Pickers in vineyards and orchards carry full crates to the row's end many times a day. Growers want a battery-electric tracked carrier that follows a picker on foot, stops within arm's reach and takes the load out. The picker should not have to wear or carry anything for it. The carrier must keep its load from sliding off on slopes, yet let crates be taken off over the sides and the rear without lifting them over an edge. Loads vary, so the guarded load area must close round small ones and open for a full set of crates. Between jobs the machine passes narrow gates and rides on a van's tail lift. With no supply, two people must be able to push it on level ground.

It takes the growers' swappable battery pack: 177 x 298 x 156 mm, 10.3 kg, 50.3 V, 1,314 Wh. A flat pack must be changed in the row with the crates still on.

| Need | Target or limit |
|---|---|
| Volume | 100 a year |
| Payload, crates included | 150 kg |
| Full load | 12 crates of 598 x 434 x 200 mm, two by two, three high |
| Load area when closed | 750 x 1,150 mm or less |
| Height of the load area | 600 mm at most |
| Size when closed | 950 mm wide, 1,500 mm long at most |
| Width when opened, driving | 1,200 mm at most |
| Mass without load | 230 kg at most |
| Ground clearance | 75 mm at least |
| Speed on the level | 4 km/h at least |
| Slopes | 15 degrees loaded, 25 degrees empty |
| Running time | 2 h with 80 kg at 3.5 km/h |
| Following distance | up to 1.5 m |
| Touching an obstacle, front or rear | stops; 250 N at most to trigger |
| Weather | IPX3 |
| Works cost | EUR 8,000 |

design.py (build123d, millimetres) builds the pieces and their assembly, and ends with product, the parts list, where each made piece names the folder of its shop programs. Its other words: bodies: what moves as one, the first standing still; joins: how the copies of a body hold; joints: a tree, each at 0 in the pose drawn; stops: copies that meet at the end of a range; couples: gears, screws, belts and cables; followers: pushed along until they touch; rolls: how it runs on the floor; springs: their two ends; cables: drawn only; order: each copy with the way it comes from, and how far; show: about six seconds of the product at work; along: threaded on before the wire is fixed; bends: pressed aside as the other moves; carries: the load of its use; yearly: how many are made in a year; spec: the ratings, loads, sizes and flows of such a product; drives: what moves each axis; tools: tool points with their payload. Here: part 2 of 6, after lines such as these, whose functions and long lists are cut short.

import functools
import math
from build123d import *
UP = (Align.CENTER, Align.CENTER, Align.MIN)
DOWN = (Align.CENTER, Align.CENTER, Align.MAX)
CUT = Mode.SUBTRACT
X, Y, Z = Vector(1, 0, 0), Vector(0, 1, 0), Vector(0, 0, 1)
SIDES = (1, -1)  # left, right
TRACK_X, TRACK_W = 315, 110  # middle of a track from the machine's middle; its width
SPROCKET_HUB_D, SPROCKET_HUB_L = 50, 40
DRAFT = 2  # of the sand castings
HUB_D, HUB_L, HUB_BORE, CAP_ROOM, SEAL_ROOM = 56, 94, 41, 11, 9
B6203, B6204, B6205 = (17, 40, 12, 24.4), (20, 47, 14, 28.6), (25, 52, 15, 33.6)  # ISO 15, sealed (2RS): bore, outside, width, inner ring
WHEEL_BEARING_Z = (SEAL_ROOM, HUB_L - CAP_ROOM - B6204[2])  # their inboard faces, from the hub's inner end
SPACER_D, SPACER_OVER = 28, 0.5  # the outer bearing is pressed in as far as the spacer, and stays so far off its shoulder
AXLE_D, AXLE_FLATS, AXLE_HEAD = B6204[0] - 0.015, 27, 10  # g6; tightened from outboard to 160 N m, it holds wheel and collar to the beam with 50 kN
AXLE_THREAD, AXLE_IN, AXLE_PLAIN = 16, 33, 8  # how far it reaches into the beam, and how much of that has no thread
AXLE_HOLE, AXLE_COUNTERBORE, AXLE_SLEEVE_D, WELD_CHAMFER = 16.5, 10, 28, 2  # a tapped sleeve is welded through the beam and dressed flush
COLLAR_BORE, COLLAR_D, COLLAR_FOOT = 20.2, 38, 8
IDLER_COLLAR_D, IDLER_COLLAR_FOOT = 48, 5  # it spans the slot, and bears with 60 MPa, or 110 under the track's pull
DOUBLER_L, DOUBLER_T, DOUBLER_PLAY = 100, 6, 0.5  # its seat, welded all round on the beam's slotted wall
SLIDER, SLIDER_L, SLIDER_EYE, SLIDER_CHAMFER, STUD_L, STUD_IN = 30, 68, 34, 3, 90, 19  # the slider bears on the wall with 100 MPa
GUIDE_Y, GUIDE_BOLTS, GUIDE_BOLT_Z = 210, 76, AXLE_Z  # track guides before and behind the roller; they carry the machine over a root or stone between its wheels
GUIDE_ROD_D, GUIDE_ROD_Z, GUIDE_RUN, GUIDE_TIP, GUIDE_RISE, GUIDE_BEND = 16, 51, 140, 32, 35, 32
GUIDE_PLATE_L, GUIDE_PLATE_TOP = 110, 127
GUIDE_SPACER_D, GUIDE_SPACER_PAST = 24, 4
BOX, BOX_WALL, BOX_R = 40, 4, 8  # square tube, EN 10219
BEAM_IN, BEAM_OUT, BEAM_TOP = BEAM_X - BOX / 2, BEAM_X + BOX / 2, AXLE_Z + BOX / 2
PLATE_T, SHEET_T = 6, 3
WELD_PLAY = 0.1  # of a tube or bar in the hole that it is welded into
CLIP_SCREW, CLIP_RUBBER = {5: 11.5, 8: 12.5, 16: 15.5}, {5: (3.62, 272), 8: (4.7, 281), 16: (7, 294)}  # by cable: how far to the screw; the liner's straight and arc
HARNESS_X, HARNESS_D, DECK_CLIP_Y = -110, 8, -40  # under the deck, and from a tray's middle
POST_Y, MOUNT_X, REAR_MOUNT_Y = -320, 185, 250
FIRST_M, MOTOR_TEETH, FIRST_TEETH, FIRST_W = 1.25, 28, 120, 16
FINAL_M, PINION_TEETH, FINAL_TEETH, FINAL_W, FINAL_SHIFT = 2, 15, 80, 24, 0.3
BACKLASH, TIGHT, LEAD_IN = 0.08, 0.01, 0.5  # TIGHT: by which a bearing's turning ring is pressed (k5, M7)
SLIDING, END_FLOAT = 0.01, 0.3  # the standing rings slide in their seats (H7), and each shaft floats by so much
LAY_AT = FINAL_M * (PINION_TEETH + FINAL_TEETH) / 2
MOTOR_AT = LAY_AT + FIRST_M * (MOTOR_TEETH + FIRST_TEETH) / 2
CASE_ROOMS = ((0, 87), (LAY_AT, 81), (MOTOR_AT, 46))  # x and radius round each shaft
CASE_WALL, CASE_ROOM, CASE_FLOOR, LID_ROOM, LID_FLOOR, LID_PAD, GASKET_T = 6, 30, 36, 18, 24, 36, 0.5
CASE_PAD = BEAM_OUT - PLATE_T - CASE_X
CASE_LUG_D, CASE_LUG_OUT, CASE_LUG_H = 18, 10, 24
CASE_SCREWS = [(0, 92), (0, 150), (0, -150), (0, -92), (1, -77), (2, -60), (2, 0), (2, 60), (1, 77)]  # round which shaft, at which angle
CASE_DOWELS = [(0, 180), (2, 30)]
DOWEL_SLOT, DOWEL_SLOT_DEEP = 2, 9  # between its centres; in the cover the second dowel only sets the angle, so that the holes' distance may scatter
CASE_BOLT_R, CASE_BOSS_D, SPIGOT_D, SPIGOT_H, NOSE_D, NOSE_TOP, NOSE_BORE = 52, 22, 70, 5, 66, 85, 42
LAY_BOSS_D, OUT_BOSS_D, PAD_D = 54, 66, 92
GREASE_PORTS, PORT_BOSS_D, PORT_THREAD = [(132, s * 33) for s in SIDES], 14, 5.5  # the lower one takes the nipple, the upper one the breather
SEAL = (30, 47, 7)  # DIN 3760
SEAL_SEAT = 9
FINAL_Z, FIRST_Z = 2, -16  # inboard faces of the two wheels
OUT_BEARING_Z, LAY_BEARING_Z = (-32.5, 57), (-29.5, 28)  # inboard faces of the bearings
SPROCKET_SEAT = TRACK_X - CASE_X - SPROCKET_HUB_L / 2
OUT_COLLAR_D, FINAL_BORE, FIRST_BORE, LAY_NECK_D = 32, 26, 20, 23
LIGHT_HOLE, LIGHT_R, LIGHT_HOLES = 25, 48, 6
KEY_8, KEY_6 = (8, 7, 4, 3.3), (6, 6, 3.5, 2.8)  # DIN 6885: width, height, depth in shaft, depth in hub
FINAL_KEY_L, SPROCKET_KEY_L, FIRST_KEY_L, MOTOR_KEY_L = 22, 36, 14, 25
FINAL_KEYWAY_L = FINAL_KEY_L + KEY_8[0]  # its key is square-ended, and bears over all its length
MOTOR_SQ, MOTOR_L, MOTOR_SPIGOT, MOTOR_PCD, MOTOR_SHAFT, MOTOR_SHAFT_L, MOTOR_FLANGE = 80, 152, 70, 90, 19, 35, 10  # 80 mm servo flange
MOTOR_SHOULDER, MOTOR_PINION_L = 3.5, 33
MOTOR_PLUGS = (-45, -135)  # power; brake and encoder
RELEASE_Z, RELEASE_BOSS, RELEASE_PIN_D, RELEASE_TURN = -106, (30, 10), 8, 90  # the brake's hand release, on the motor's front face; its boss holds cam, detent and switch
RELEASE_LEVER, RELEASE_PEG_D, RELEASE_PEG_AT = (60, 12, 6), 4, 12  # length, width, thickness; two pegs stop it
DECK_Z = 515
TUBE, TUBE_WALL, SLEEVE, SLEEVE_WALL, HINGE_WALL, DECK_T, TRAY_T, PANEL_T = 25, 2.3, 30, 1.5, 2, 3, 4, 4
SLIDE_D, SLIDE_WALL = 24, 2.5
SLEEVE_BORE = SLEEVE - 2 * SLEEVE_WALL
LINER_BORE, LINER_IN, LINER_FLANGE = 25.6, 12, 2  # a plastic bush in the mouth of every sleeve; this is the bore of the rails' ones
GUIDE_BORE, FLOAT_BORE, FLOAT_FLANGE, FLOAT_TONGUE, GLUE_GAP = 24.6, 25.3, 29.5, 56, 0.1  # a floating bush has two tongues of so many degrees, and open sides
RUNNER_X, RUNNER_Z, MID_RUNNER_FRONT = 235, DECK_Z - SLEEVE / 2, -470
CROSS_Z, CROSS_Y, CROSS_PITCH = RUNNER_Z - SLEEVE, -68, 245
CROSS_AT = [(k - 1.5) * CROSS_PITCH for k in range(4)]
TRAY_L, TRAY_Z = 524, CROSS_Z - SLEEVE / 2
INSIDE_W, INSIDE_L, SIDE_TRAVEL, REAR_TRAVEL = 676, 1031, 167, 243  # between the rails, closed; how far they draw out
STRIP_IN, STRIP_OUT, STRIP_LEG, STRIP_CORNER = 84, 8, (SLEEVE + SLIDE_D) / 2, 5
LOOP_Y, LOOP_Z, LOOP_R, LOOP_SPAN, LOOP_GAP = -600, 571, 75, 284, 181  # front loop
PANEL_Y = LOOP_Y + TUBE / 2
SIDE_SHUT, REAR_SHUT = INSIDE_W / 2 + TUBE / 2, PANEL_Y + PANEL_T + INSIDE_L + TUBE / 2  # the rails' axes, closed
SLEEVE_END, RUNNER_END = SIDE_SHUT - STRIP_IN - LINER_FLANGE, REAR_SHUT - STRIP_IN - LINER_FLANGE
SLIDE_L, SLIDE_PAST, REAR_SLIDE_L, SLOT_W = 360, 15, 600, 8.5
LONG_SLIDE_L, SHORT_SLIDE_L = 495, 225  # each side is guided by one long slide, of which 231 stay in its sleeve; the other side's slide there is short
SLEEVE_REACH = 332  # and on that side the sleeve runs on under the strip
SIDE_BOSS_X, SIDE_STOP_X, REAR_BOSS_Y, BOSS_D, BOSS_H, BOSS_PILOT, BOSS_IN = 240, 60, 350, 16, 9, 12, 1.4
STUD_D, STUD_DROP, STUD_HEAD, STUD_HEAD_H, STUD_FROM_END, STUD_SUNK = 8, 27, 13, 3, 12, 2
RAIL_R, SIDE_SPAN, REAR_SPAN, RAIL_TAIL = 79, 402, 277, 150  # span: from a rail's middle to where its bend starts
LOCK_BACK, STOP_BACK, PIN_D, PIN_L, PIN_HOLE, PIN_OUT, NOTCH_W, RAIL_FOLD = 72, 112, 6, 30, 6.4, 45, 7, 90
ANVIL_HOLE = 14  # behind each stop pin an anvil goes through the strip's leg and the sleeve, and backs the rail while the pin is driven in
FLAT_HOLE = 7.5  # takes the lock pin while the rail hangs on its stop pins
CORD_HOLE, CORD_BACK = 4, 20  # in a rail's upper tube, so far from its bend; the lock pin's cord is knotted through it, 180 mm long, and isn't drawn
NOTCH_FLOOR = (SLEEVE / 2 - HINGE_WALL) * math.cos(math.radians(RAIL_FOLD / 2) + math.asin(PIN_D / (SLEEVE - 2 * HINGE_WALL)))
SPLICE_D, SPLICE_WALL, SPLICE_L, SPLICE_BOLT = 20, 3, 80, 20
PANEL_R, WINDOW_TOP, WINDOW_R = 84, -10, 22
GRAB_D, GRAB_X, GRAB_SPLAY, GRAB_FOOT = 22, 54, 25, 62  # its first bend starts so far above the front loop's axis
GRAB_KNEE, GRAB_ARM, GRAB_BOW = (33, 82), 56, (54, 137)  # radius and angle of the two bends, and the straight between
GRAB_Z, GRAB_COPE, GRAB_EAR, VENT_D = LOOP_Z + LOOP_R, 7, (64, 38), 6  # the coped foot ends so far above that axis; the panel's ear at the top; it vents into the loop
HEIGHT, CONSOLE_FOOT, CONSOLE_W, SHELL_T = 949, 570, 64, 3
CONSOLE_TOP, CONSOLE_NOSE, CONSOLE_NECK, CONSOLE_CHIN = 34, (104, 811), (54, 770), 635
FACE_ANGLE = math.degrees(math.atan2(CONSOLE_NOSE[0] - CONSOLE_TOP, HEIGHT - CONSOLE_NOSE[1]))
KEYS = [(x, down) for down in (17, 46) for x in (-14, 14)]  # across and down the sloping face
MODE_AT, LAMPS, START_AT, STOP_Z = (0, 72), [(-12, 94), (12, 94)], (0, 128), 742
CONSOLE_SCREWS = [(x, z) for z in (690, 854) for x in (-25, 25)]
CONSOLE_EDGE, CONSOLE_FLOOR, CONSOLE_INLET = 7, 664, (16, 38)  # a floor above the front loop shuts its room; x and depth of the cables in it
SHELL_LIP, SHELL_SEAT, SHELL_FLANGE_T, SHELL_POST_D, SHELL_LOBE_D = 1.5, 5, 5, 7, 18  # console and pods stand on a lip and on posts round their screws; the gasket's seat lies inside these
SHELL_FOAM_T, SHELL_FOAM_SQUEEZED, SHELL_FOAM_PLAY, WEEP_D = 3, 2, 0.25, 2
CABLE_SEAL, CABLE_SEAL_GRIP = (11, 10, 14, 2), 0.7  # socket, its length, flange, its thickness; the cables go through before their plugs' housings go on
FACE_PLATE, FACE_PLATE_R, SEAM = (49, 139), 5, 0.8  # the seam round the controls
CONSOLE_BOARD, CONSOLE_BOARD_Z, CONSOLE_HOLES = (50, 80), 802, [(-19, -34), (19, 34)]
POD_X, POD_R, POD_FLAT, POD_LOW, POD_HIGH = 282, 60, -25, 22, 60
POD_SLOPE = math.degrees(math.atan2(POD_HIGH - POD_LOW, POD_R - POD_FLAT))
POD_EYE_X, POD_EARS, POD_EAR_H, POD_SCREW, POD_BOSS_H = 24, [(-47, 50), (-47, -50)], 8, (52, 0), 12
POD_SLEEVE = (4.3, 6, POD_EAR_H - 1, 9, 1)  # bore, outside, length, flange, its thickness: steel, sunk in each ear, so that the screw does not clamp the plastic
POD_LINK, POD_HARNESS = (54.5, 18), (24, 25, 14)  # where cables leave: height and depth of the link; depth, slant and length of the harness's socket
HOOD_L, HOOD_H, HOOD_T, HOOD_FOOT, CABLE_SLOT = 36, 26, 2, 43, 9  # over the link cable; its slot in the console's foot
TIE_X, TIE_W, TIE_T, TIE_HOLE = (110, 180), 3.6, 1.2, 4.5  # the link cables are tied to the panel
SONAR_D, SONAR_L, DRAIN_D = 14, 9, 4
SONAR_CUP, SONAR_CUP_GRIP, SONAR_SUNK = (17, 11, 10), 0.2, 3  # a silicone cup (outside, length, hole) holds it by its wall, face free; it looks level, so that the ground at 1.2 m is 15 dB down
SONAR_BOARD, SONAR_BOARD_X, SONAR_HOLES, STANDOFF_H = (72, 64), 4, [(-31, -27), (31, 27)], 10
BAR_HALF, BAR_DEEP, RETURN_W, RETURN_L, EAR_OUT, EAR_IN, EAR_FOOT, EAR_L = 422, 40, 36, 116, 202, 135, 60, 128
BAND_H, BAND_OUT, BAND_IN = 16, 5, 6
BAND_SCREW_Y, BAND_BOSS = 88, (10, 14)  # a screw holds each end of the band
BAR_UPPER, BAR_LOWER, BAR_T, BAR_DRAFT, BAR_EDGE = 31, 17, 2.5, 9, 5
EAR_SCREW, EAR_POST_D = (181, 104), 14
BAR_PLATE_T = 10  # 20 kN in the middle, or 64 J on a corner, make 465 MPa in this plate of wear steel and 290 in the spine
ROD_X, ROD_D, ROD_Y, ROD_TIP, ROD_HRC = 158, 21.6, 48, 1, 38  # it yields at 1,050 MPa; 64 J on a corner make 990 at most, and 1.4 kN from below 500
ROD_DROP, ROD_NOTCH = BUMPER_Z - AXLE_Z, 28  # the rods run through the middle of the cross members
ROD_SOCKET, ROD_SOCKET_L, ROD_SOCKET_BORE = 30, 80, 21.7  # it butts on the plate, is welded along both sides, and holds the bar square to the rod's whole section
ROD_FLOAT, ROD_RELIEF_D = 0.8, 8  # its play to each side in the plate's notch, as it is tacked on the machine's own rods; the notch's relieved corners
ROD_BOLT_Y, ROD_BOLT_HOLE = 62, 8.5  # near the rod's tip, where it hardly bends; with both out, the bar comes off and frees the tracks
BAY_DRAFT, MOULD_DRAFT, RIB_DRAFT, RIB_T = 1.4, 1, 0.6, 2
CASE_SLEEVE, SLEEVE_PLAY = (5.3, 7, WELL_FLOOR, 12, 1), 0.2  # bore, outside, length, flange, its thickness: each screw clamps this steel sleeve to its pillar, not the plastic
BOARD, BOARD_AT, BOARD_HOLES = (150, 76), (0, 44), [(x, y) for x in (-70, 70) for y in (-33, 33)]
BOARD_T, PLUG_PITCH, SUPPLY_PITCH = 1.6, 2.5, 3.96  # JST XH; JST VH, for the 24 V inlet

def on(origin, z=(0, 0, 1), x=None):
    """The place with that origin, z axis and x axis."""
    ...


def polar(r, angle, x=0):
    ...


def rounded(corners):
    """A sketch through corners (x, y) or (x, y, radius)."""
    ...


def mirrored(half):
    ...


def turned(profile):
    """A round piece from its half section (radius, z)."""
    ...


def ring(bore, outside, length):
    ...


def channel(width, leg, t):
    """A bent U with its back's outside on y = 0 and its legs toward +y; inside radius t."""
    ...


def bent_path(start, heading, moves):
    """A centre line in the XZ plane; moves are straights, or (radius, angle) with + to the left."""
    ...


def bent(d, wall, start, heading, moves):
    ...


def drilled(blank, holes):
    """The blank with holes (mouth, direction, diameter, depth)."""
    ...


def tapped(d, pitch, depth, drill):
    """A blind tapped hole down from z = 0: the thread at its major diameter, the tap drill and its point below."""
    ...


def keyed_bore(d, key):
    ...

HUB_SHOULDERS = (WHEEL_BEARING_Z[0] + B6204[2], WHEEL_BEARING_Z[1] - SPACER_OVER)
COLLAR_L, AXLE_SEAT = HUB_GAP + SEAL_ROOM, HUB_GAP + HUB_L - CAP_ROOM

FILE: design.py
def axle_outline():
    """From its tip to its head: (radius, z), with z = 0 at the beam's outer face."""
    r, m, face, corner, top = AXLE_D / 2, AXLE_THREAD / 2, AXLE_FLATS / 2 - 0.5, AXLE_FLATS / 2 + 2.5, AXLE_SEAT + AXLE_HEAD
    return [(m - 1.5, -AXLE_IN), (m, 1.5 - AXLE_IN), (m, DOUBLER_T + 1), (r, DOUBLER_T + 5), (r, AXLE_SEAT), (face, AXLE_SEAT), (corner, AXLE_SEAT + 1.5), (corner, top - 1.5), (face, top)]


def make_axle():
    with BuildPart() as axle:
        add(hexagon(AXLE_FLATS, -AXLE_IN, AXLE_SEAT + AXLE_HEAD))
        add(turned([(0, -AXLE_IN), *axle_outline(), (0, AXLE_SEAT + AXLE_HEAD)]), mode=Mode.INTERSECT)
    return axle.part


def axle_collar(d, foot, length):
    """It stands on the beam, and the hub's seal runs on it."""
    bore, land = COLLAR_BORE / 2, SEAL[0] / 2
    neck = min(foot + d / 2 - land, length - SEAL_ROOM - 1)
    return turned([(bore, 0), (d / 2, 0), (d / 2, foot), (land, neck), (land, length - 2), (SPACER_D / 2, length), (bore, length)])


def make_axle_collar():
    return axle_collar(COLLAR_D, COLLAR_FOOT, COLLAR_L)


def make_idler_collar():
    return axle_collar(IDLER_COLLAR_D, IDLER_COLLAR_FOOT, COLLAR_L - DOUBLER_T)


def make_wheel_spacer():
    return ring(20.4, SPACER_D, WHEEL_BEARING_Z[1] - HUB_SHOULDERS[0])


SLIDER_FACE = BOX / 2 - BOX_WALL
SLIDER_COUNTERBORE = AXLE_COUNTERBORE - BOX_WALL


def make_tension_slider():
    """The idler's nut, which its axle draws against the beam's outer wall; z runs forward from the axle, and x outboard from the stud."""
    with BuildPart() as slider:
        with Locations((SLIDER_FACE - SLIDER / 2, 0, SLIDER_EYE)):
            Box(SLIDER, SLIDER, SLIDER_L, align=DOWN)
        chamfer(slider.edges().filter_by(Axis.Z).group_by(Axis.X)[-1], SLIDER_CHAMFER)  # clear of the tube's round corners
        with Locations((0, 0, SLIDER_EYE)):
            Cylinder(6, STUD_IN + 3, align=DOWN, mode=CUT)
            Cylinder(5.1, SLIDER_EYE, align=DOWN, mode=CUT)
        with Locations(on((SLIDER_FACE, 0, 0), X)):
            Cylinder(AXLE_THREAD / 2, SLIDER, align=DOWN, mode=CUT)
            Cylinder(AXLE_HOLE / 2, SLIDER_COUNTERBORE, align=DOWN, mode=CUT)
    return slider.part


def make_guide_plate():
    foot = GUIDE_ROD_Z + GUIDE_ROD_D / 2 - GUIDE_BOLT_Z
    with BuildPart() as plate:
        with BuildSketch():
            add(rounded(mirrored([(GUIDE_PLATE_L / 2, foot), (GUIDE_PLATE_L / 2, GUIDE_PLATE_TOP - GUIDE_BOLT_Z, 8)])))
            with GridLocations(GUIDE_BOLTS, 0, 2, 1):
                Circle(5.5, mode=CUT)
        extrude(amount=PLATE_T)
    return plate.part


def guide_rod_path():
    dx, dz = polar(GUIDE_TIP, GUIDE_RISE)
    rise = math.radians(GUIDE_RISE)
    start = (-GUIDE_RUN / 2 - GUIDE_BEND * math.sin(rise) - dx, GUIDE_BEND * (1 - math.cos(rise)) + dz)
    return start, -GUIDE_RISE, [GUIDE_TIP, (GUIDE_BEND, GUIDE_RISE), GUIDE_RUN, (GUIDE_BEND, GUIDE_RISE), GUIDE_TIP]


def make_guide_rod():
    return bent(GUIDE_ROD_D, 0, *guide_rod_path())


GUIDE_SPACER_L = TRACK_X - PLATE_T / 2 - BEAM_IN + GUIDE_SPACER_PAST


def make_guide_spacer():
    """It is welded through both walls of the beam."""
    with BuildPart() as spacer:
        Cylinder(GUIDE_SPACER_D / 2, GUIDE_SPACER_L, align=DOWN)
        add(tapped(10, 1.5, 18, 24), mode=CUT)
    return spacer.part


# ================================================================ reducers
def case_plan(out):
    """The outline round the three shafts' rooms, so much further out."""
    (x0, r0), (x1, r1), (x2, r2) = [(x, r + out) for x, r in CASE_ROOMS]
    a, b = math.degrees(math.acos((r0 - r1) / (x1 - x0))), math.degrees(math.acos((r1 - r2) / (x2 - x1)))
    with BuildSketch() as plan:
        with BuildLine():
            ThreePointArc(polar(r0, a, x0), (x0 - r0, 0), polar(r0, -a, x0))
            ThreePointArc(polar(r2, b, x2), (x2 + r2, 0), polar(r2, -b, x2))
            for s in SIDES:
                Line(polar(r0, s * a, x0), polar(r1, s * a, x1))
                ThreePointArc(polar(r1, s * a, x1), polar(r1, s * (a + b) / 2, x1), polar(r1, s * b, x1))
                Line(polar(r1, s * b, x1), polar(r2, s * b, x2))
        make_face()
    return plan.sketch


def case_spots(which):
    return [polar(CASE_ROOMS[k][1] + CASE_LUG_OUT, angle, CASE_ROOMS[k][0]) for k, angle in which]


def boss(d, z0, z1, floor=None):
    """A drafted boss, d across at z0, with a fillet where it leaves a floor."""
    def r(z):
        return d / 2 - abs(z - z0) * math.tan(math.radians(DRAFT))
    foot = [(r(z0), z0)] if floor is None else [(r(floor) + 3, z0), (r(floor) + 3, floor), (r(floor), floor, 3)]
    with BuildPart() as part:
        with BuildSketch(Plane.XZ):
            add(rounded([(0, z0), *foot, (r(z1), z1), (0, z1)]))
        revolve(axis=Axis.Z)
    return part.part


def lead_in(x, z, way, d):
    """What a chamfer takes from the mouth of a bore that runs from z toward way."""
    return Pos(x, 0, z) * turned([(0, 0), (d / 2 + LEAD_IN, 0), (d / 2, way * LEAD_IN), (0, way * LEAD_IN)])


def case_body(out, height, corner):
    """A drafted body that rises from z = 0, so much outside the rooms."""
    with BuildPart() as body:
        extrude(case_plan(out), amount=abs(height), dir=(0, 0, math.copysign(1, height)), taper=DRAFT)
        fillet(body.faces().sort_by(Axis.Z)[-(height > 0)].edges(), corner)
    return body.part


def case_room(height):
    return case_body(0, height, 3)


def gear_case_outside(stock=0):
    with BuildPart() as case:
        add(case_body(CASE_WALL, CASE_FLOOR, 7))
        with Locations(*case_spots(CASE_SCREWS + CASE_DOWELS)):
            add(boss(CASE_LUG_D, 0, CASE_LUG_H))
        add(boss(NOSE_D, CASE_PAD, NOSE_TOP + stock))
        add(boss(PAD_D, CASE_ROOM, CASE_PAD + stock, CASE_FLOOR))
        with PolarLocations(CASE_BOLT_R, 4, 45):
            add(boss(CASE_BOSS_D, CASE_ROOM, CASE_PAD + stock, CASE_FLOOR))
        with Locations((LAY_AT, 0)):
            add(boss(LAY_BOSS_D, CASE_ROOM, CASE_PAD + stock, CASE_FLOOR))
    return case.part


def make_gear_case():
    with BuildPart() as case:
        add(gear_case_outside())
        add(case_room(CASE_ROOM), mode=CUT)
        with Locations((0, 0, CASE_PAD)):
            Cylinder(SPIGOT_D / 2, SPIGOT_H, align=UP)
        seat = OUT_BEARING_Z[1] + B6205[2]
        add(turned([(0, 0), ((B6205[1] + SLIDING) / 2, 0), ((B6205[1] + SLIDING) / 2, seat), (NOSE_BORE / 2, seat), (NOSE_BORE / 2, NOSE_TOP - SEAL_SEAT), (SEAL[1] / 2, NOSE_TOP - SEAL_SEAT), (SEAL[1] / 2, NOSE_TOP), (0, NOSE_TOP)]), mode=CUT)
        with Locations((LAY_AT, 0)):
            Cylinder((B6203[1] + SLIDING) / 2, LAY_BEARING_Z[1] + B6203[2], align=UP, mode=CUT)
            Cylinder(B6203[3] / 2 + 3, LAY_BEARING_Z[1] + B6203[2] + 1, align=UP, mode=CUT)
        with PolarLocations(CASE_BOLT_R, 4, 45):
            Cylinder(4, CASE_PAD, align=UP, mode=CUT)
        with Locations(*[on((x, y, 0), (0, 0, -1)) for x, y in case_spots(CASE_SCREWS)]):
            add(tapped(6, 1, 15, 19), mode=CUT)
        with Locations(*case_spots(CASE_DOWELS)):
            Cylinder(3, CASE_LUG_H, align=UP, mode=CUT)
        add([lead_in(0, CASE_ROOM, 1, B6205[1]), lead_in(LAY_AT, CASE_ROOM, 1, B6203[1]), lead_in(0, NOSE_TOP, -1, SEAL[1])], mode=CUT)
    return case.part


def gear_cover_outside(stock=0):
    with BuildPart() as cover:
        add(case_body(CASE_WALL, -LID_FLOOR, 7))
        with Locations(*case_spots(CASE_SCREWS + CASE_DOWELS)):
            add(boss(CASE_LUG_D, 0, 1 - LID_FLOOR))
        for x, d in ((0, OUT_BOSS_D), (LAY_AT, LAY_BOSS_D), (MOTOR_AT, MOTOR_SQ + 2)):
            with Locations((x, 0)):
                add(boss(d, -LID_ROOM, -LID_PAD - stock, -LID_FLOOR))
        with Locations((MOTOR_AT, 0)):
            with PolarLocations(MOTOR_PCD / 2, 4, 45):
                add(boss(17, 0, -LID_PAD - stock))
        with Locations(*GREASE_PORTS):
            add(boss(PORT_BOSS_D, -LID_ROOM, -LID_PAD - stock, -LID_FLOOR))
    return cover.part


LID_SCREW_SEAT = 17.5


def make_gear_cover():
    with BuildPart() as cover:
        add(gear_cover_outside())
        add(case_room(-LID_ROOM), mode=CUT)
        for x, bearing, z in ((0, B6205, OUT_BEARING_Z[0]), (LAY_AT, B6203, LAY_BEARING_Z[0])):
            with Locations((x, 0)):
                Cylinder((bearing[1] + SLIDING) / 2, END_FLOAT - z - GASKET_T, align=DOWN, mode=CUT)
                Cylinder(bearing[3] / 2 + 3, END_FLOAT - z - GASKET_T + 1, align=DOWN, mode=CUT)
        with Locations((MOTOR_AT, 0)):
            Cylinder(MOTOR_SPIGOT / 2, LID_PAD, align=DOWN, mode=CUT)
        with Locations(*[on((*polar(MOTOR_PCD / 2, 45 + 90 * k, MOTOR_AT), -LID_PAD), (0, 0, -1)) for k in range(4)]):
            add(tapped(6, 1, 11.5, 14), mode=CUT)
        with Locations(*case_spots(CASE_SCREWS)):
            Cylinder(3.3, LID_PAD, align=DOWN, mode=CUT)
        with Locations(*[(x, y, -LID_SCREW_SEAT) for x, y in case_spots(CASE_SCREWS)]):
            Cylinder(5.5, LID_PAD, align=DOWN, mode=CUT)
        with Locations(*case_spots(CASE_DOWELS), *GREASE_PORTS):
            Cylinder(3, LID_PAD, align=DOWN, mode=CUT)
        with BuildSketch():
            with Locations(case_spots(CASE_DOWELS)[1]):
                SlotCenterToCenter(DOWEL_SLOT, 6)
        extrude(amount=-DOWEL_SLOT_DEEP, mode=CUT)
        add([lead_in(0, -LID_ROOM, -1, B6205[1]), lead_in(LAY_AT, -LID_ROOM, -1, B6203[1]), lead_in(MOTOR_AT, -LID_PAD, 1, MOTOR_SPIGOT)], mode=CUT)
    return cover.part


def make_case_gasket():
    with BuildPart() as gasket:
        with BuildSketch():
            add(case_plan(CASE_WALL))
            with Locations(*case_spots(CASE_SCREWS + CASE_DOWELS)):
                Circle(CASE_LUG_D / 2)
                Circle(3.3, mode=CUT)
            add(case_plan(0), mode=CUT)
        extrude(amount=GASKET_T)
    return gasket.part


def gear_plan(module, teeth, shift=0):
    """Involute teeth of 20 degrees; the first is on +x."""
    alpha, pitch = math.radians(20), module * teeth / 2
    base, tip, root = pitch * math.cos(alpha), pitch + module * (1 + shift), pitch - module * (1.25 - shift)
    def half(r):
        lean = math.acos(min(base / r, 1))
        return math.degrees((module * (math.pi / 2 + 2 * shift * math.tan(alpha)) - BACKLASH) / (2 * pitch) + math.tan(alpha) - alpha - math.tan(lean) + lean)
    low = max(base, root)
    radii = [low, low + 0.4 * (tip - low), tip]
    edges = []
    for k in range(teeth):
        mid, after = 360 * k / teeth, 360 * (k + 1) / teeth
        rise, fall = ([polar(r, mid + s * half(r)) for r in radii] for s in (-1, 1))
        edges += [Edge.make_three_point_arc(*rise), Edge.make_three_point_arc(rise[2], polar(tip, mid), fall[2]), Edge.make_three_point_arc(*fall[::-1])]
        gap = [polar(root, mid + half(low)), polar(root, (mid + after) / 2), polar(root, after - half(low))]
        edges.append(Edge.make_three_point_arc(*gap))
        if low > root:
            edges += [Edge.make_line(fall[0], gap[0]), Edge.make_line(gap[2], polar(low, after - half(low)))]
    return Face(Wire(edges))


def gear(module, teeth, shift, width, bore, key, light=False):
    with BuildPart() as wheel:
        extrude(gear_plan(module, teeth, shift), amount=width, dir=(0, 0, 1))
        extrude(keyed_bore(bore, key), amount=width, mode=CUT)
        add([lead_in(0, 0, 1, bore), lead_in(0, width, -1, bore)], mode=CUT)
        if light:
            with PolarLocations(LIGHT_R, LIGHT_HOLES, 180 / LIGHT_HOLES):
                Hole(LIGHT_HOLE / 2)
    return wheel.part


def make_final_gear():
    return gear(FINAL_M, FINAL_TEETH, -FINAL_SHIFT, FINAL_W, FINAL_BORE, KEY_8, True)


def make_first_gear():
    return gear(FIRST_M, FIRST_TEETH, 0, FIRST_W, FIRST_BORE, KEY_6, True)


def make_motor_pinion():
    return gear(FIRST_M, MOTOR_TEETH, 0, MOTOR_PINION_L, MOTOR_SHAFT, KEY_6)


def key_place(d, z, key):
    """Where a key lies in a shaft along z: on +x, on the floor of its keyway."""
    return on((d / 2 - key[2], 0, z), (1, 0, 0), (0, 0, 1))


def key_shape(key, length, ends=SlotOverall):
    with BuildPart() as part:
        with BuildSketch():
            ends(length, key[0])
        extrude(amount=key[1])
    return part.part


PINION_Z = (FIRST_Z + FIRST_W, LAY_BEARING_Z[1] - 1)
FIRST_KEY = key_place(FIRST_BORE, FIRST_Z + FIRST_W / 2, KEY_6)
FINAL_KEY = key_place(FINAL_BORE, FINAL_Z + FINAL_W / 2, KEY_8)
SPROCKET_KEY = key_place(B6205[0], SPROCKET_SEAT + 1 + SPROCKET_KEY_L / 2, KEY_8)
MOTOR_KEY = key_place(MOTOR_SHAFT, MOTOR_SHOULDER + MOTOR_PINION_L / 2, KEY_6)
OUT_END = SPROCKET_SEAT + SPROCKET_HUB_L - 1


def make_layshaft():
    j, (low, high) = (B6203[0] + TIGHT) / 2, (LAY_BEARING_Z[0], LAY_BEARING_Z[1] + B6203[2])
    with BuildPart() as shaft:
        add(turned([(0, low), (j - 0.5, low), (j, low + 0.5), (j, FIRST_Z), (FIRST_BORE / 2, FIRST_Z), (FIRST_BORE / 2, PINION_Z[0]), (LAY_NECK_D / 2, PINION_Z[0]), (LAY_NECK_D / 2, LAY_BEARING_Z[1]),
                    (j, LAY_BEARING_Z[1]), (j, high - 0.5), (j - 0.5, high), (0, high)]))
        extrude(Pos(0, 0, PINION_Z[0]) * gear_plan(FINAL_M, PINION_TEETH, FINAL_SHIFT), amount=PINION_Z[1] - PINION_Z[0], dir=(0, 0, 1))
        add(FIRST_KEY * key_shape(KEY_6, FIRST_KEY_L), mode=CUT)
    return shaft.part

def make_output_shaft():
    j, low = (B6205[0] + TIGHT) / 2, OUT_BEARING_Z[0]
    seat_end = OUT_BEARING_Z[1] + B6205[2]
    with BuildPart() as shaft:
        add(turned([(0, low), (j - 0.5, low), (j, low + 0.5), (j, low + B6205[2]), (OUT_COLLAR_D / 2, low + B6205[2]), (OUT_COLLAR_D / 2, FINAL_Z), (FINAL_BORE / 2, FINAL_Z),
                    (FINAL_BORE / 2, FINAL_Z + FINAL_W - 1), (j, FINAL_Z + FINAL_W - 0.5), (j, seat_end), (j - 2 * TIGHT, seat_end + 1), (j - 2 * TIGHT, OUT_END - 1), (j - 1, OUT_END), (0, OUT_END)]))
        add([FINAL_KEY * key_shape((KEY_8[0], OUT_COLLAR_D), FINAL_KEYWAY_L), SPROCKET_KEY * key_shape(KEY_8, SPROCKET_KEY_L)], mode=CUT)
        with Locations((0, 0, OUT_END)):
            add(tapped(10, 1.5, 24, 30), mode=CUT)
    return shaft.part


def make_gear_spacer():
    return ring(25.2, OUT_COLLAR_D, OUT_BEARING_Z[1] - FINAL_Z - FINAL_W)


def make_seal_sleeve():
    length = SPROCKET_SEAT - OUT_BEARING_Z[1] - B6205[2]
    return turned([(12.55, 0), (SEAL[0] / 2 - 0.6, 0), (SEAL[0] / 2, 2), (SEAL[0] / 2, length - 2), (SEAL[0] / 2 - 0.6, length), (12.55, length)])


RELEASE = on((MOTOR_SQ / 2 + RELEASE_BOSS[1], 0, RELEASE_Z), X, -Z)


def make_servo_motor():
    """1 kW, 48 V, with spring brake and encoder under its rear cap; z = 0 at the flange."""
    with BuildPart() as motor:
        with BuildSketch():
            RectangleRounded(MOTOR_SQ, MOTOR_SQ, 6)
        extrude(amount=-MOTOR_FLANGE)
        for size, z0, z1 in ((MOTOR_SQ, MOTOR_FLANGE, 88), (MOTOR_SQ - 2, 88, 90), (MOTOR_SQ, 90, 122), (MOTOR_SQ - 6, 122, MOTOR_L)):  # stator, joint, brake, encoder
            with BuildSketch(Plane.XY.offset(-z0)):
                RectangleRounded(size, size, 8)
                with PolarLocations(MOTOR_PCD / 2 + 5, 4, 45):
                    Circle(12, mode=CUT)
            extrude(amount=z0 - z1)
        Cylinder(MOTOR_SPIGOT / 2, 3, align=UP)
        with Locations(*[on((-MOTOR_SQ / 2 + 4, 0, z), (-1, 0, 0)) for z in MOTOR_PLUGS]):
            Box(24, 24, 10, align=UP)
            Cylinder(9, 26, align=UP)
        aside = (RELEASE_LEVER[1] + RELEASE_PEG_D) / 2
        with Locations(RELEASE):
            Box(RELEASE_BOSS[0], RELEASE_BOSS[0], RELEASE_BOSS[1], align=DOWN)
            Cylinder(RELEASE_PIN_D / 2 + 0.05, RELEASE_BOSS[1], align=DOWN, mode=CUT)
            with Locations((RELEASE_PEG_AT, -aside), (-aside, RELEASE_PEG_AT)):
                Cylinder(RELEASE_PEG_D / 2, RELEASE_LEVER[2], align=UP)
        with PolarLocations(MOTOR_PCD / 2, 4, 45):
            Hole(3.3)
        with Locations((0, 0, 3)):
            Cylinder(12.55, 123, align=DOWN, mode=CUT)
        with Locations((0, 0, -19)):
            Cylinder(21.5, 62, align=DOWN, mode=CUT)  # the rotor's room
    return motor.part


def make_brake_lever():
    """Along the motor it leaves the brake to its springs; turned across, it holds the brake off."""
    length, width, t = RELEASE_LEVER
    with BuildPart() as lever:
        with BuildSketch():
            SlotCenterPoint((length / 2, 0), (length, 0), width)
        extrude(amount=t)
        Cylinder(RELEASE_PIN_D / 2, RELEASE_BOSS[1], align=DOWN)
    return lever.part


def make_servo_shaft():
    with BuildPart() as shaft:
        add(turned([(0, -120), (12.5, -120), (12.5, -80), (21, -80), (21, -20), (12.5, -20), (12.5, 3), (11.5, MOTOR_SHOULDER), (MOTOR_SHAFT / 2, MOTOR_SHOULDER), (MOTOR_SHAFT / 2, MOTOR_SHAFT_L - 0.5), (MOTOR_SHAFT / 2 - 0.5, MOTOR_SHAFT_L), (0, MOTOR_SHAFT_L)]))
        add(MOTOR_KEY * key_shape(KEY_6, MOTOR_KEY_L), mode=CUT)
        with Locations((0, 0, MOTOR_SHAFT_L)):
            Cylinder(3, 16, align=DOWN, mode=CUT)
    return shaft.part


def make_shaft_seal():
    r, out, w = SEAL[0] / 2, SEAL[1] / 2, SEAL[2]
    return turned([(r + 1.5, 0), (out - 0.6, 0), (out, 0.7), (out, w - 0.7), (out - 0.6, w), (out - 2.2, w), (out - 2.2, 2), (r + 2.2, 2), (r + 2.4, w - 0.5), (r + 1.5, w - 0.5), (r, 5), (r + 1.5, 2)])


# ================================================================ deck
def sleeve_tube(length, holes=(), d=SLEEVE, wall=SLEEVE_WALL, start=0):
    """A round tube along x."""
    with BuildPart() as tube:
        with BuildSketch(Plane.YZ.offset(start)):
            Circle(d / 2)
            Circle(d / 2 - wall, mode=CUT)
        extrude(amount=length)
    return drilled(tube.part, holes)


def boss_holes(*places):
    return [((x, 0, -SLEEVE / 2), (0, 0, 1), BOSS_PILOT + WELD_PLAY, SLEEVE / 3) for x in places]


def make_cross_sleeve():
    return sleeve_tube(2 * SLEEVE_END, start=-SLEEVE_END)


def make_locking_sleeve():
    """The long slide comes in from +x."""
    return sleeve_tube(SLEEVE_REACH + SLEEVE_END, boss_holes(SIDE_STOP_X, SIDE_BOSS_X), start=-SLEEVE_REACH)


RUNNER_L, MID_RUNNER_L = RUNNER_END - PANEL_Y - PANEL_T, RUNNER_END - MID_RUNNER_FRONT


def make_outer_runner():
    """x runs forward from its rear end."""
    return sleeve_tube(RUNNER_L, boss_holes(RUNNER_END - REAR_BOSS_Y))


def make_middle_runner():
    return sleeve_tube(MID_RUNNER_L, boss_holes(RUNNER_END - REAR_BOSS_Y))


def make_screw_boss():
    return turned([(4, -BOSS_H), (BOSS_D / 2 - 0.5, -BOSS_H), (BOSS_D / 2, 0.5 - BOSS_H), (BOSS_D / 2, 0), (BOSS_PILOT / 2, 0), (BOSS_PILOT / 2, BOSS_IN), (4, BOSS_IN)])


def deck_tray(mount_y):
    """Its flanges rise to the deck's level, and bear the crates between the runners."""
    with BuildPart() as tray:
        with BuildSketch(Plane.YZ):
            add(channel(CROSS_PITCH - SLEEVE, DECK_Z - TRAY_Z, TRAY_T))
        extrude(amount=TRAY_L / 2, both=True)
        with BuildSketch(Plane.XZ):
            with Locations((0, DECK_Z - TRAY_Z)), GridLocations(RUNNER_X, 0, 3, 1):
                SlotOverall(2 * SLEEVE, SLEEVE, rotation=90)
        extrude(amount=CROSS_PITCH, both=True, mode=CUT)
        with Locations(*[(s * MOUNT_X, mount_y) for s in SIDES]):
            Hole(5.5)
        with GridLocations(2 * MOUNT_X / 3, 0, 2, 1):  # drains
            Hole(8)
        with Locations((HARNESS_X + CLIP_SCREW[HARNESS_D], DECK_CLIP_Y)):
            Hole(2.75)
    return tray.part


def make_front_tray():
    return deck_tray(POST_Y - CROSS_Y + CROSS_PITCH)


def make_rear_tray():
    return deck_tray(REAR_MOUNT_Y - CROSS_Y - CROSS_PITCH)


def stud_hole(length):
    return [((length - STUD_FROM_END, 0, -SLIDE_D / 2), (0, 0, 1), STUD_D + WELD_PLAY, SLIDE_D / 3)]


def stop_slot(outer_end, length, screw, travel):
    """Where the stop screw's slot starts and ends, from a slide's inner end."""
    shut = screw - (outer_end - length)
    return shut - travel + (SLOT_W - 8) / 2, shut + 2


SIDE_SLOT = stop_slot(SIDE_SHUT + SLIDE_PAST, LONG_SLIDE_L, SIDE_STOP_X, SIDE_TRAVEL)
REAR_SLOT = stop_slot(REAR_SHUT - SLEEVE / 2, REAR_SLIDE_L, REAR_BOSS_Y, REAR_TRAVEL)


def slotted(tube, slot):
    with BuildPart() as part:
        add(tube)
        with BuildSketch():
            with Locations((sum(slot) / 2, 0)):
                SlotCenterToCenter(slot[1] - slot[0], SLOT_W)
        extrude(amount=-SLIDE_D, mode=CUT)
    return part.part


def side_slide(length):
    return sleeve_tube(length, stud_hole(length), SLIDE_D, SLIDE_WALL)


def make_side_slide():
    return side_slide(SLIDE_L)


def make_short_side_slide():
    return side_slide(SHORT_SLIDE_L)


def make_slotted_side_slide():
    return slotted(side_slide(LONG_SLIDE_L), SIDE_SLOT)


def make_rear_slide():
    return sleeve_tube(REAR_SLIDE_L, (), SLIDE_D, SLIDE_WALL)


def make_slotted_rear_slide():
    return slotted(make_rear_slide(), REAR_SLOT)


FLOAT_PIN = [(FLOAT_BORE / 2, -LINER_IN), (FLOAT_BORE / 2 + (LINER_IN + LINER_FLANGE) * math.tan(math.radians(RIB_DRAFT)), LINER_FLANGE)]  # the bore, with its draft


def make_floating_bush():
    """Its tongues lie along x, above and below the slide, and are backed by the sleeve that it is glued into."""
    seat, flange, edge = (SLEEVE_BORE - GLUE_GAP) / 2, FLOAT_FLANGE / 2, FLOAT_TONGUE / 2
    with BuildPart() as bush:
        add(turned([*FLOAT_PIN, (flange, LINER_FLANGE), (flange, 0), (seat, 0), (seat - lean(LINER_IN, RIB_DRAFT), -LINER_IN)]))
        for turn in (0, 180):  # the open sides
            with BuildSketch(Plane.XY.offset(LINER_FLANGE)):
                Circle(SLEEVE_BORE / 2 + GLUE_GAP)
                Polygon((0, 0), *[polar(SLEEVE, turn + angle) for angle in (edge, 90, 180 - edge)], align=None, mode=Mode.INTERSECT)
            extrude(amount=-LINER_FLANGE - LINER_IN, taper=-RIB_DRAFT, mode=CUT)
    return bush.part


def make_rope_stud():
    return turned([(0, STUD_SUNK), (STUD_D / 2, STUD_SUNK), (STUD_D / 2, STUD_HEAD_H - STUD_DROP), (STUD_HEAD / 2, STUD_HEAD_H - STUD_DROP), (STUD_HEAD / 2, 0.8 - STUD_DROP), (STUD_HEAD / 2 - 0.8, -STUD_DROP), (0, -STUD_DROP)])


def deck_strip(span):
    """x runs along the rail's hinge, y outward."""
    top = SLEEVE / 2 + DECK_T
    with BuildPart() as strip:
        with BuildSketch(Plane.YZ):
            add(rounded([(STRIP_OUT, top), (-STRIP_IN, top, 2 * DECK_T), (-STRIP_IN, -STRIP_LEG), (DECK_T - STRIP_IN, -STRIP_LEG), (DECK_T - STRIP_IN, top - DECK_T, DECK_T), (STRIP_OUT, top - DECK_T)]))
        extrude(amount=span - 7, both=True)
        fillet(strip.edges().filter_by(Axis.Z).group_by(Axis.Y)[-1], STRIP_CORNER)
        with GridLocations(2 * (span - LOCK_BACK), 0, 2, 1):
            Hole(PIN_HOLE / 2 + 0.3)
        with Locations(*[on((s * (span - STOP_BACK), -STRIP_IN, 0), Y) for s in SIDES]):
            Cylinder(ANVIL_HOLE / 2, DECK_T, align=UP, mode=CUT)
    return strip.part


def make_side_strip():
    with BuildPart() as strip:
        add(deck_strip(SIDE_SPAN))
        with Locations(*[(x, -STRIP_IN, -STRIP_LEG) for x in CROSS_AT]):
            Cylinder(SLIDE_D / 2, 4 * DECK_T, rotation=(90, 0, 0), mode=CUT)
        with Locations((CROSS_AT[1], -STRIP_IN, -STRIP_LEG)):  # it passes over the short slide's sleeve
            Cylinder(SLEEVE / 2 + 1.5, 4 * DECK_T, rotation=(90, 0, 0), mode=CUT)
    return strip.part


def make_rear_strip():
    with BuildPart() as strip:
        add(deck_strip(REAR_SPAN))
        with Locations(*[(x, -STRIP_IN) for x in (-RUNNER_X, 0, RUNNER_X)]):
            Box(SLIDE_D + 0.4, 6 * DECK_T, 4 * STRIP_LEG, mode=CUT)
    return strip.part


def lock_holes(span, d, sides=SIDES):
    return [((s * (span - LOCK_BACK), 0, d / 2), (0, 0, -1), PIN_HOLE, d) for s in sides]


def hinge_end(span):
    return span - 2 - LINER_FLANGE


def bush_seats(span):
    return [((s * hinge_end(span), 0, 0), (-s, 0, 0), SLEEVE_BORE, LINER_IN + 2) for s in SIDES]


def anvil_holes(span):
    return [((s * (span - STOP_BACK), -SLEEVE / 2, 0), (0, 1, 0), ANVIL_HOLE, SLEEVE / 4) for s in SIDES]


def hinge_sleeve(span):
    with BuildPart() as sleeve:
        add(sleeve_tube(2 * hinge_end(span), lock_holes(span, SLEEVE) + anvil_holes(span) + bush_seats(span), wall=HINGE_WALL, start=-hinge_end(span)))
        with Locations(*[Pos(s * (span - STOP_BACK), 0, 0) * Rot(-90 - RAIL_FOLD / 2, 0, 0) * Pos(0, 0, NOTCH_FLOOR) for s in SIDES]):  # the stop pins swing here
            Box(NOTCH_W, 2 * SLEEVE, SLEEVE, align=UP, mode=CUT)
    return sleeve.part


def make_side_hinge_sleeve():
    return hinge_sleeve(SIDE_SPAN)


def make_rear_hinge_sleeve():
    return hinge_sleeve(REAR_SPAN)


def rail_path(span):
    return (span - RAIL_TAIL, 0), 0, [RAIL_TAIL, (RAIL_R, 180), span]


def rail_holes(span):
    return [*lock_holes(span, TUBE, (1,)), ((span - LOCK_BACK, -TUBE / 2, 0), (0, 1, 0), FLAT_HOLE, TUBE), ((span - STOP_BACK, -TUBE / 2, 0), (0, 1, 0), PIN_D, TUBE),
            ((SPLICE_BOLT, 0, 2 * RAIL_R + TUBE / 2), (0, 0, -1), 6.6, TUBE), ((span - CORD_BACK, -TUBE / 2, 2 * RAIL_R), (0, 1, 0), CORD_HOLE, TUBE)]


def make_side_rail_half():
    return drilled(bent(TUBE, TUBE_WALL, *rail_path(SIDE_SPAN)), rail_holes(SIDE_SPAN))


def make_rear_rail_half():
    return drilled(bent(TUBE, TUBE_WALL, *rail_path(REAR_SPAN)), rail_holes(REAR_SPAN))


def splice_holes():
    return [((s * SPLICE_BOLT, 0, SPLICE_D / 2), (0, 0, -1), 6.6, SPLICE_D) for s in SIDES]


def make_rail_splice():
    return sleeve_tube(SPLICE_L, splice_holes(), SPLICE_D, SPLICE_WALL, -SPLICE_L / 2)


def front_loop_path():
    return (LOOP_GAP, -LOOP_R), 0, [LOOP_SPAN - LOOP_GAP, (LOOP_R, 180), 2 * LOOP_SPAN, (LOOP_R, 180), LOOP_SPAN - LOOP_GAP]


LOOP_VENTS = [((s * GRAB_X, 0, LOOP_R + TUBE / 2), (0, 0, -1), VENT_D, TUBE / 3) for s in SIDES]


def make_front_loop():
    return drilled(bent(TUBE, TUBE_WALL, *front_loop_path()), LOOP_VENTS)


def grab_path():
    """Up from the front loop, out round the bow, and back until all of its mouth is past the panel's face."""
    moves = [GRAB_FOOT - GRAB_COPE, (GRAB_KNEE[0], -GRAB_KNEE[1]), GRAB_ARM, GRAB_BOW]
    out = max(bent_path((0, GRAB_COPE), 90, moves).vertices(), key=lambda v: v.Z).X
    splay = math.cos(math.radians(GRAB_SPLAY))
    back = -splay * math.cos(math.radians(90 - GRAB_KNEE[1] + GRAB_BOW[1]))
    return (0, GRAB_COPE), 90, [*moves, math.ceil((out * splay + TUBE / 2 + GRAB_D / 2 * math.sqrt(1 - back ** 2)) / back)]


def grab_loop(s):
    """From the front loop's axis; its foot is coped to that tube and its top mitred to the panel, and both are welded all round."""
    with BuildPart() as loop:
        add(bent(GRAB_D, TUBE_WALL, *grab_path()), rotation=(0, 0, s * GRAB_SPLAY - 90))
        Cylinder(TUBE / 2, 2 * GRAB_D, rotation=(0, 90, 0), mode=CUT)
        split(bisect_by=Plane.XZ.offset(-TUBE / 2))
    return loop.part


def make_left_grab_loop():
    return grab_loop(1)


def make_right_grab_loop():
    return grab_loop(-1)


def pod_spots(spots, x=0):
    return [(s * (POD_X + x + u), s * v) for s in SIDES for u, v in spots]


def front_panel_blank():
    """x across and y up from the pods' height; its tongue carries the console."""
    top, grab, half, (ear, ear_h) = HEIGHT - LOOP_Z - 1, GRAB_Z - LOOP_Z + GRAB_FOOT, CONSOLE_W / 2, GRAB_EAR
    with BuildPart() as panel:
        with BuildSketch():
            SlotCenterToCenter(2 * LOOP_SPAN, 2 * PANEL_R)
            add(rounded(mirrored([(GRAB_X, 0), (GRAB_X, grab, 5), (half, grab + 15), (half, top - ear_h), (ear, top - ear_h, 12), (ear, top, 12)])))
            add(rounded(mirrored([(LOOP_GAP, -2 * PANEL_R), (LOOP_GAP, WINDOW_TOP, WINDOW_R)])), mode=CUT)
            with Locations(*pod_spots([POD_SCREW]), *[(x, z - LOOP_Z) for x, z in CONSOLE_SCREWS]):
                Circle(2.25, mode=CUT)
            with Locations(*pod_spots(SONAR_HOLES, SONAR_BOARD_X), *[(x, y + CONSOLE_BOARD_Z - LOOP_Z) for x, y in CONSOLE_HOLES]):
                Circle(2.1, mode=CUT)
            with Locations(*[(s * x, POD_LINK[0]) for s in SIDES for x in TIE_X]), GridLocations(0, HARNESS_D + TIE_T, 1, 2):
                Circle(TIE_HOLE / 2, mode=CUT)
        extrude(amount=PANEL_T)
    return panel.part


PANEL_THREADS = [((x, y, PANEL_T), (0, 0, -1), 4, PANEL_T) for x, y in pod_spots(POD_EARS)]


def make_front_panel():
    return drilled(front_panel_blank(), PANEL_THREADS)


# ================================================================ console and pods
def face_place(x, down):
    """A place on the console's sloping face, in the console's coordinates: y is back, z up from its foot."""
    sin, cos = math.sin(math.radians(FACE_ANGLE)), math.cos(math.radians(FACE_ANGLE))
    return on((x, -CONSOLE_TOP - down * sin, HEIGHT - CONSOLE_FOOT - down * cos), (0, -cos, sin), (1, 0, 0))


STOP_PLACE = on((0, -CONSOLE_NECK[0], STOP_Z - CONSOLE_FOOT), (0, -1, 0), (1, 0, 0))
LINK_Z = LOOP_Z + POD_LINK[0]  # the pods' cables run under the top tube


def console_body(wall):
    corners = [(-10, HEIGHT), (CONSOLE_TOP, HEIGHT, 9), (*CONSOLE_NOSE, 10), (*CONSOLE_NECK, 8), (CONSOLE_NECK[0], CONSOLE_CHIN - 30, 50), (14, CONSOLE_FOOT, 20), (-10, CONSOLE_FOOT)]
    with BuildPart() as body:
        with BuildSketch(Plane.YZ):
            add(rounded([(-c[0], c[1] - CONSOLE_FOOT, *c[2:]) for c in corners]))
            if wall:
                offset(amount=-wall)
        extrude(amount=CONSOLE_W / 2 - wall, both=True)
        fillet([e for side in body.faces().filter_by(Axis.X) for e in side.edges() if e.center().Y < 6], CONSOLE_EDGE - wall)
        with BuildSketch(Plane.XZ):  # its foot is round
            with Locations((0, HEIGHT - CONSOLE_FOOT)):
                SlotOverall(2 * (HEIGHT - CONSOLE_FOOT - wall + 0.5), CONSOLE_W - 2 * wall + 1, rotation=90)
        extrude(amount=2 * CONSOLE_NOSE[0], both=True, mode=Mode.INTERSECT)
        split(bisect_by=Plane.XZ)
    return body.part


def gasket_opening(rim, screws, play=0):
    """What a shell's flange leaves open; rim gives its outline at an inset."""
    with BuildSketch() as opening:
        add(rim(SHELL_LIP + SHELL_SEAT - play))
        with Locations(*screws):
            Circle(SHELL_LOBE_D / 2 - play, mode=CUT)
    return opening.sketch


def gasket_seat(rim, screws, play=0):
    with BuildSketch() as seat:
        add(rim(SHELL_LIP + play))
        with Locations(*screws):
            Circle(SHELL_POST_D / 2 + play, mode=CUT)
        add(gasket_opening(rim, screws, play), mode=CUT)
    return seat.sketch


def shell_gasket(rim, screws):
    with BuildPart() as gasket:
        extrude(gasket_seat(rim, screws, SHELL_FOAM_PLAY), amount=SHELL_FOAM_T)
    return gasket.part


def console_rim(inset):
    """Round the shut room, seen from the front."""
    with BuildSketch() as rim:
        with Locations((0, (HEIGHT + CONSOLE_FLOOR) / 2 - CONSOLE_FOOT)):
            RectangleRounded(CONSOLE_W - 2 * inset, HEIGHT - CONSOLE_FLOOR - 2 * inset, max(CONSOLE_EDGE - inset, 2))
    return rim.sketch


CONSOLE_BOSSES = [(x, z - CONSOLE_FOOT) for x, z in CONSOLE_SCREWS]
CONSOLE_SEALS = [Pos(s * CONSOLE_INLET[0], -CONSOLE_INLET[1], CONSOLE_FLOOR + CABLE_SEAL[1] - CONSOLE_FOOT) for s in SIDES]


def make_console_gasket():
    return shell_gasket(console_rim, CONSOLE_BOSSES)


def make_console():
    floor = CONSOLE_FLOOR - CONSOLE_FOOT
    with BuildPart() as console:
        add(console_body(0))
        with BuildPart(mode=CUT):
            add(console_body(SHELL_T))
            with Locations((0, 0, floor)):
                Box(2 * CONSOLE_W, 2 * CONSOLE_NOSE[0], CABLE_SEAL[1], align=UP, mode=CUT)
            with BuildSketch(Plane.XZ):
                add(console_rim(0))
                add(gasket_opening(console_rim, CONSOLE_BOSSES), mode=CUT)
            extrude(amount=SHELL_FLANGE_T, mode=CUT)
        with Locations(*[on((x, 0, z), (0, -1, 0)) for x, z in CONSOLE_BOSSES]):
            Cylinder(5, 18, align=UP)
            Cylinder(1.65, 16, align=UP, mode=CUT)
        with BuildSketch(Plane.XZ):
            add(gasket_seat(console_rim, CONSOLE_BOSSES))
        extrude(amount=SHELL_FOAM_SQUEEZED, mode=CUT)
        with Locations(*CONSOLE_SEALS):
            Cylinder(CABLE_SEAL[0] / 2, CABLE_SEAL[1], align=DOWN, mode=CUT)
        with Locations((0, -CONSOLE_INLET[1], floor)):
            Cylinder(WEEP_D / 2, CABLE_SEAL[1], align=UP, mode=CUT)
        with BuildSketch(Plane.YZ):  # it straddles the front loop; the pods' cable comes in below
            with Locations((0, LOOP_Z + LOOP_R - CONSOLE_FOOT)):
                SlotCenterToCenter(TUBE, TUBE + 1)
            with Locations((0, LINK_Z - CONSOLE_FOOT)):
                SlotCenterToCenter(2 * TUBE - CABLE_SLOT, CABLE_SLOT)
                Rectangle(2 * TUBE, LOOP_R - POD_LINK[0], align=(Align.CENTER, Align.MIN))
        extrude(amount=CONSOLE_W, both=True, mode=CUT)
        for spots, d in ((KEYS, 12.3), ([MODE_AT], 12.3), (LAMPS, 10.3), ([START_AT], 22.3)):
            with Locations(*[face_place(*spot) for spot in spots]):
                Cylinder(d / 2, 3 * SHELL_T, mode=CUT)
        with BuildSketch(face_place(0, FACE_PLATE[1] / 2 + 6.5)):
            RectangleRounded(*FACE_PLATE, FACE_PLATE_R)
            offset(amount=-SEAM, mode=CUT)
        extrude(amount=-SEAM, mode=CUT)
        with Locations(STOP_PLACE):
            Cylinder(22.3 / 2, 3 * SHELL_T, mode=CUT)  # IEC 60947-5-1 panel hole
        Box(DRAIN_D, DRAIN_D, 4 * SHELL_T, mode=CUT)  # drain
    return console.part


POD_EYE = on((POD_EYE_X, 0, POD_LOW + (POD_EYE_X - POD_FLAT) * math.tan(math.radians(POD_SLOPE))), (-math.sin(math.radians(POD_SLOPE)), 0, math.cos(math.radians(POD_SLOPE))), (0, 1, 0))


def pod_body(wall):
    far = POD_R + 10
    with BuildPart() as body:
        with BuildSketch(Plane.XZ):
            add(rounded([(-far, -10), (far, -10), (far, POD_LOW + (far - POD_FLAT) * math.tan(math.radians(POD_SLOPE)) - wall * 1.1), (POD_FLAT, POD_LOW - wall * 1.05, 40), (-far, POD_LOW - wall * 1.05)]))
        extrude(amount=far, both=True)
        Cylinder(POD_R - wall, 2 * POD_HIGH, align=UP, mode=Mode.INTERSECT)
        fillet([e for e in body.edges() if e.bounding_box().min.Z > 1 and math.hypot((e @ 0.5).X, (e @ 0.5).Y) > POD_R - wall - 0.1], 5 - wall)
    return body.part


def pod_rim(inset):
    with BuildSketch() as rim:
        Circle(POD_R - inset)
    return rim.sketch


def make_pod_gasket():
    return shell_gasket(pod_rim, [POD_SCREW])


SONAR_PLACE = POD_EYE * Pos(0, 0, -SONAR_SUNK)  # the transducer's face


def link_seal(up):
    return on((-HOOD_L, up * POD_LINK[0], POD_LINK[1]), -X)


def harness_seal(up):
    """It is pushed in from inside."""
    depth, slant, length = POD_HARNESS
    return on((0, -up * POD_R, depth), (0, up, -math.tan(math.radians(slant)))) * Pos(0, 0, length)


def sensor_pod(up, harness):
    """x points outward and z forward; its face is turned in toward the worker. up: the way along y that is up."""
    socket, grip = CABLE_SEAL[:2]
    high = POD_LINK[0] + socket / 2 + HOOD_T - HOOD_FOOT
    hood = Pos(-HOOD_L / 2, up * (HOOD_FOOT + high / 2))
    with BuildPart() as pod:
        add(pod_body(0))
        with BuildSketch():
            for x, y in POD_EARS:
                SlotCenterPoint((0.85 * x, 0.85 * y), (x, y), 14)
        extrude(amount=POD_EAR_H)
        with BuildSketch(hood):
            RectangleRounded(HOOD_L, high, HOOD_T)
        extrude(amount=HOOD_H)
        with BuildPart(mode=CUT):
            add(pod_body(SHELL_T))
            with Locations(hood * Pos(grip / 2 - HOOD_T / 2, 0, SHELL_FLANGE_T)):
                Box(HOOD_L - grip - HOOD_T, high - 2 * HOOD_T, HOOD_H - HOOD_T - SHELL_FLANGE_T, align=UP)
            with BuildSketch():
                add(pod_rim(0))
                add(gasket_opening(pod_rim, [POD_SCREW]), mode=CUT)
            extrude(amount=SHELL_FLANGE_T, mode=CUT)
            with Locations(POD_SCREW):
                Cylinder(6, POD_BOSS_H, align=UP, mode=CUT)
            with Locations(SONAR_PLACE):
                Cylinder(SONAR_CUP[0] / 2 + SHELL_T, 2 * (SONAR_CUP[1] + HOOD_T), mode=CUT)
            with Locations(link_seal(up)):
                Cylinder(socket / 2 + HOOD_T, grip, align=DOWN, mode=CUT)
            if harness:
                with Locations(harness_seal(up)):
                    Cylinder(socket / 2 + HOOD_T, 2 * grip, align=DOWN, mode=CUT)
        extrude(gasket_seat(pod_rim, [POD_SCREW]), amount=SHELL_FOAM_SQUEEZED, mode=CUT)
        with Locations(POD_SCREW):
            Cylinder(1.65, POD_BOSS_H - 1, align=UP, mode=CUT)
        with Locations(*[(x, y, POD_EAR_H) for x, y in POD_EARS]):
            CounterBoreHole((POD_SLEEVE[1] + SLEEVE_PLAY) / 2, (POD_SLEEVE[3] + SLEEVE_PLAY) / 2, POD_SLEEVE[4])
        with Locations(SONAR_PLACE):
            Cylinder(SONAR_CUP[0] / 2, SONAR_CUP[1], align=DOWN, mode=CUT)
            Cylinder(SONAR_CUP[2] / 2, SONAR_CUP[1] + 2 * HOOD_T, align=DOWN, mode=CUT)
            Cone(SONAR_CUP[0] / 2, SONAR_CUP[0] / 2 + 1, 3 * SONAR_SUNK, align=UP, mode=CUT)
        with Locations(link_seal(up), *[harness_seal(up)] * harness):
            Cylinder(socket / 2, 2 * grip, align=DOWN, mode=CUT)
        with Locations(on((0, -up * POD_R, SHELL_FLANGE_T + WEEP_D), Y)):
            Cylinder(WEEP_D / 2, 3 * SHELL_T, mode=CUT)
    return pod.part


def make_left_pod():
    return sensor_pod(1, False)


def make_right_pod():
    return sensor_pod(-1, True)


def circuit_board(size, holes):
    with BuildPart() as board:
        with BuildSketch():
            Rectangle(*size)
            with Locations(*holes):
                Circle(1.6, mode=CUT)
        extrude(amount=BOARD_T)
    return board.part


def make_sonar_board():
    return circuit_board(SONAR_BOARD, SONAR_HOLES)


def make_console_board():
    return circuit_board(CONSOLE_BOARD, CONSOLE_HOLES)


def make_controller_board():
    return circuit_board(BOARD, BOARD_HOLES)


# ================================================================ bumpers
BAR_CORNERS = mirrored([(BAR_HALF, 0, 26), (BAR_HALF, RETURN_L, 14), (BAR_HALF - RETURN_W, RETURN_L, 14), (BAR_HALF - RETURN_W, BAR_DEEP, 10), (EAR_OUT, BAR_DEEP, 10),
                        (EAR_OUT, EAR_L, 14), (EAR_IN, EAR_L, 20), (EAR_FOOT, BAR_DEEP, 40)])


def bar_body(height, wall):
    with BuildPart() as body:
        with BuildSketch():
            add(rounded(BAR_CORNERS))
            if wall:
                offset(amount=-wall)
        extrude(amount=height - wall, dir=(0, 0, 1), taper=BAR_DRAFT)
        fillet(body.faces().sort_by(Axis.Z)[-1].edges(), BAR_EDGE - wall)
    return body.part


def ear_holes(height):
    return [((s * EAR_SCREW[0], EAR_SCREW[1], height), (0, 0, -1), 7, 2 * BAR_T) for s in SIDES]


ROD_NOTCHES = [((s * ROD_X, EAR_L, ROD_DROP - BAND_H / 2), (0, -1, 0), ROD_NOTCH, 3 * BAR_T) for s in SIDES]

def bar_shell(height):
    with BuildPart() as shell:
        add(bar_body(height, 0))
        add(bar_body(height, BAR_T), mode=CUT)
    return drilled(shell.part, ear_holes(height))


def make_upper_bumper_shell():
    return bar_shell(BAR_UPPER)


def make_lower_bumper_shell():
    return drilled(bar_shell(BAR_LOWER), ROD_NOTCHES)


def make_bumper_plate():
    with BuildPart() as plate:
        with BuildSketch():
            add(rounded(BAR_CORNERS))
            with Locations(*[(s * ROD_X, BAR_DEEP) for s in SIDES]):  # a notch for each socket
                Rectangle(ROD_SOCKET + 2 * ROD_FLOAT, EAR_L, align=(Align.CENTER, Align.MIN), mode=CUT)
                with Locations((0, ROD_RELIEF_D / 2)):
                    SlotCenterToCenter(ROD_SOCKET + 2 * ROD_FLOAT, ROD_RELIEF_D, mode=CUT)
            with Locations(*[(s * (ROD_X + EAR_SCREW[0]) / 2, EAR_SCREW[1]) for s in SIDES]):  # and a bay in it for the ear's post
                SlotCenterToCenter(EAR_SCREW[0] - ROD_X, EAR_POST_D + 2 * WELD_PLAY, mode=CUT)
            with Locations((0, BAND_SCREW_Y)), GridLocations(2 * BAR_HALF, 0, 2, 1):
                Rectangle(2 * (BAND_IN + BAND_BOSS[1]), BAND_BOSS[0] + WELD_PLAY, mode=CUT)
        extrude(amount=BAR_PLATE_T)
    return plate.part


ROD_SOCKET_HOLE = [((0, -ROD_SOCKET / 2, ROD_BOLT_Y - BAR_DEEP), (0, 1, 0), ROD_BOLT_HOLE, ROD_SOCKET / 2)]
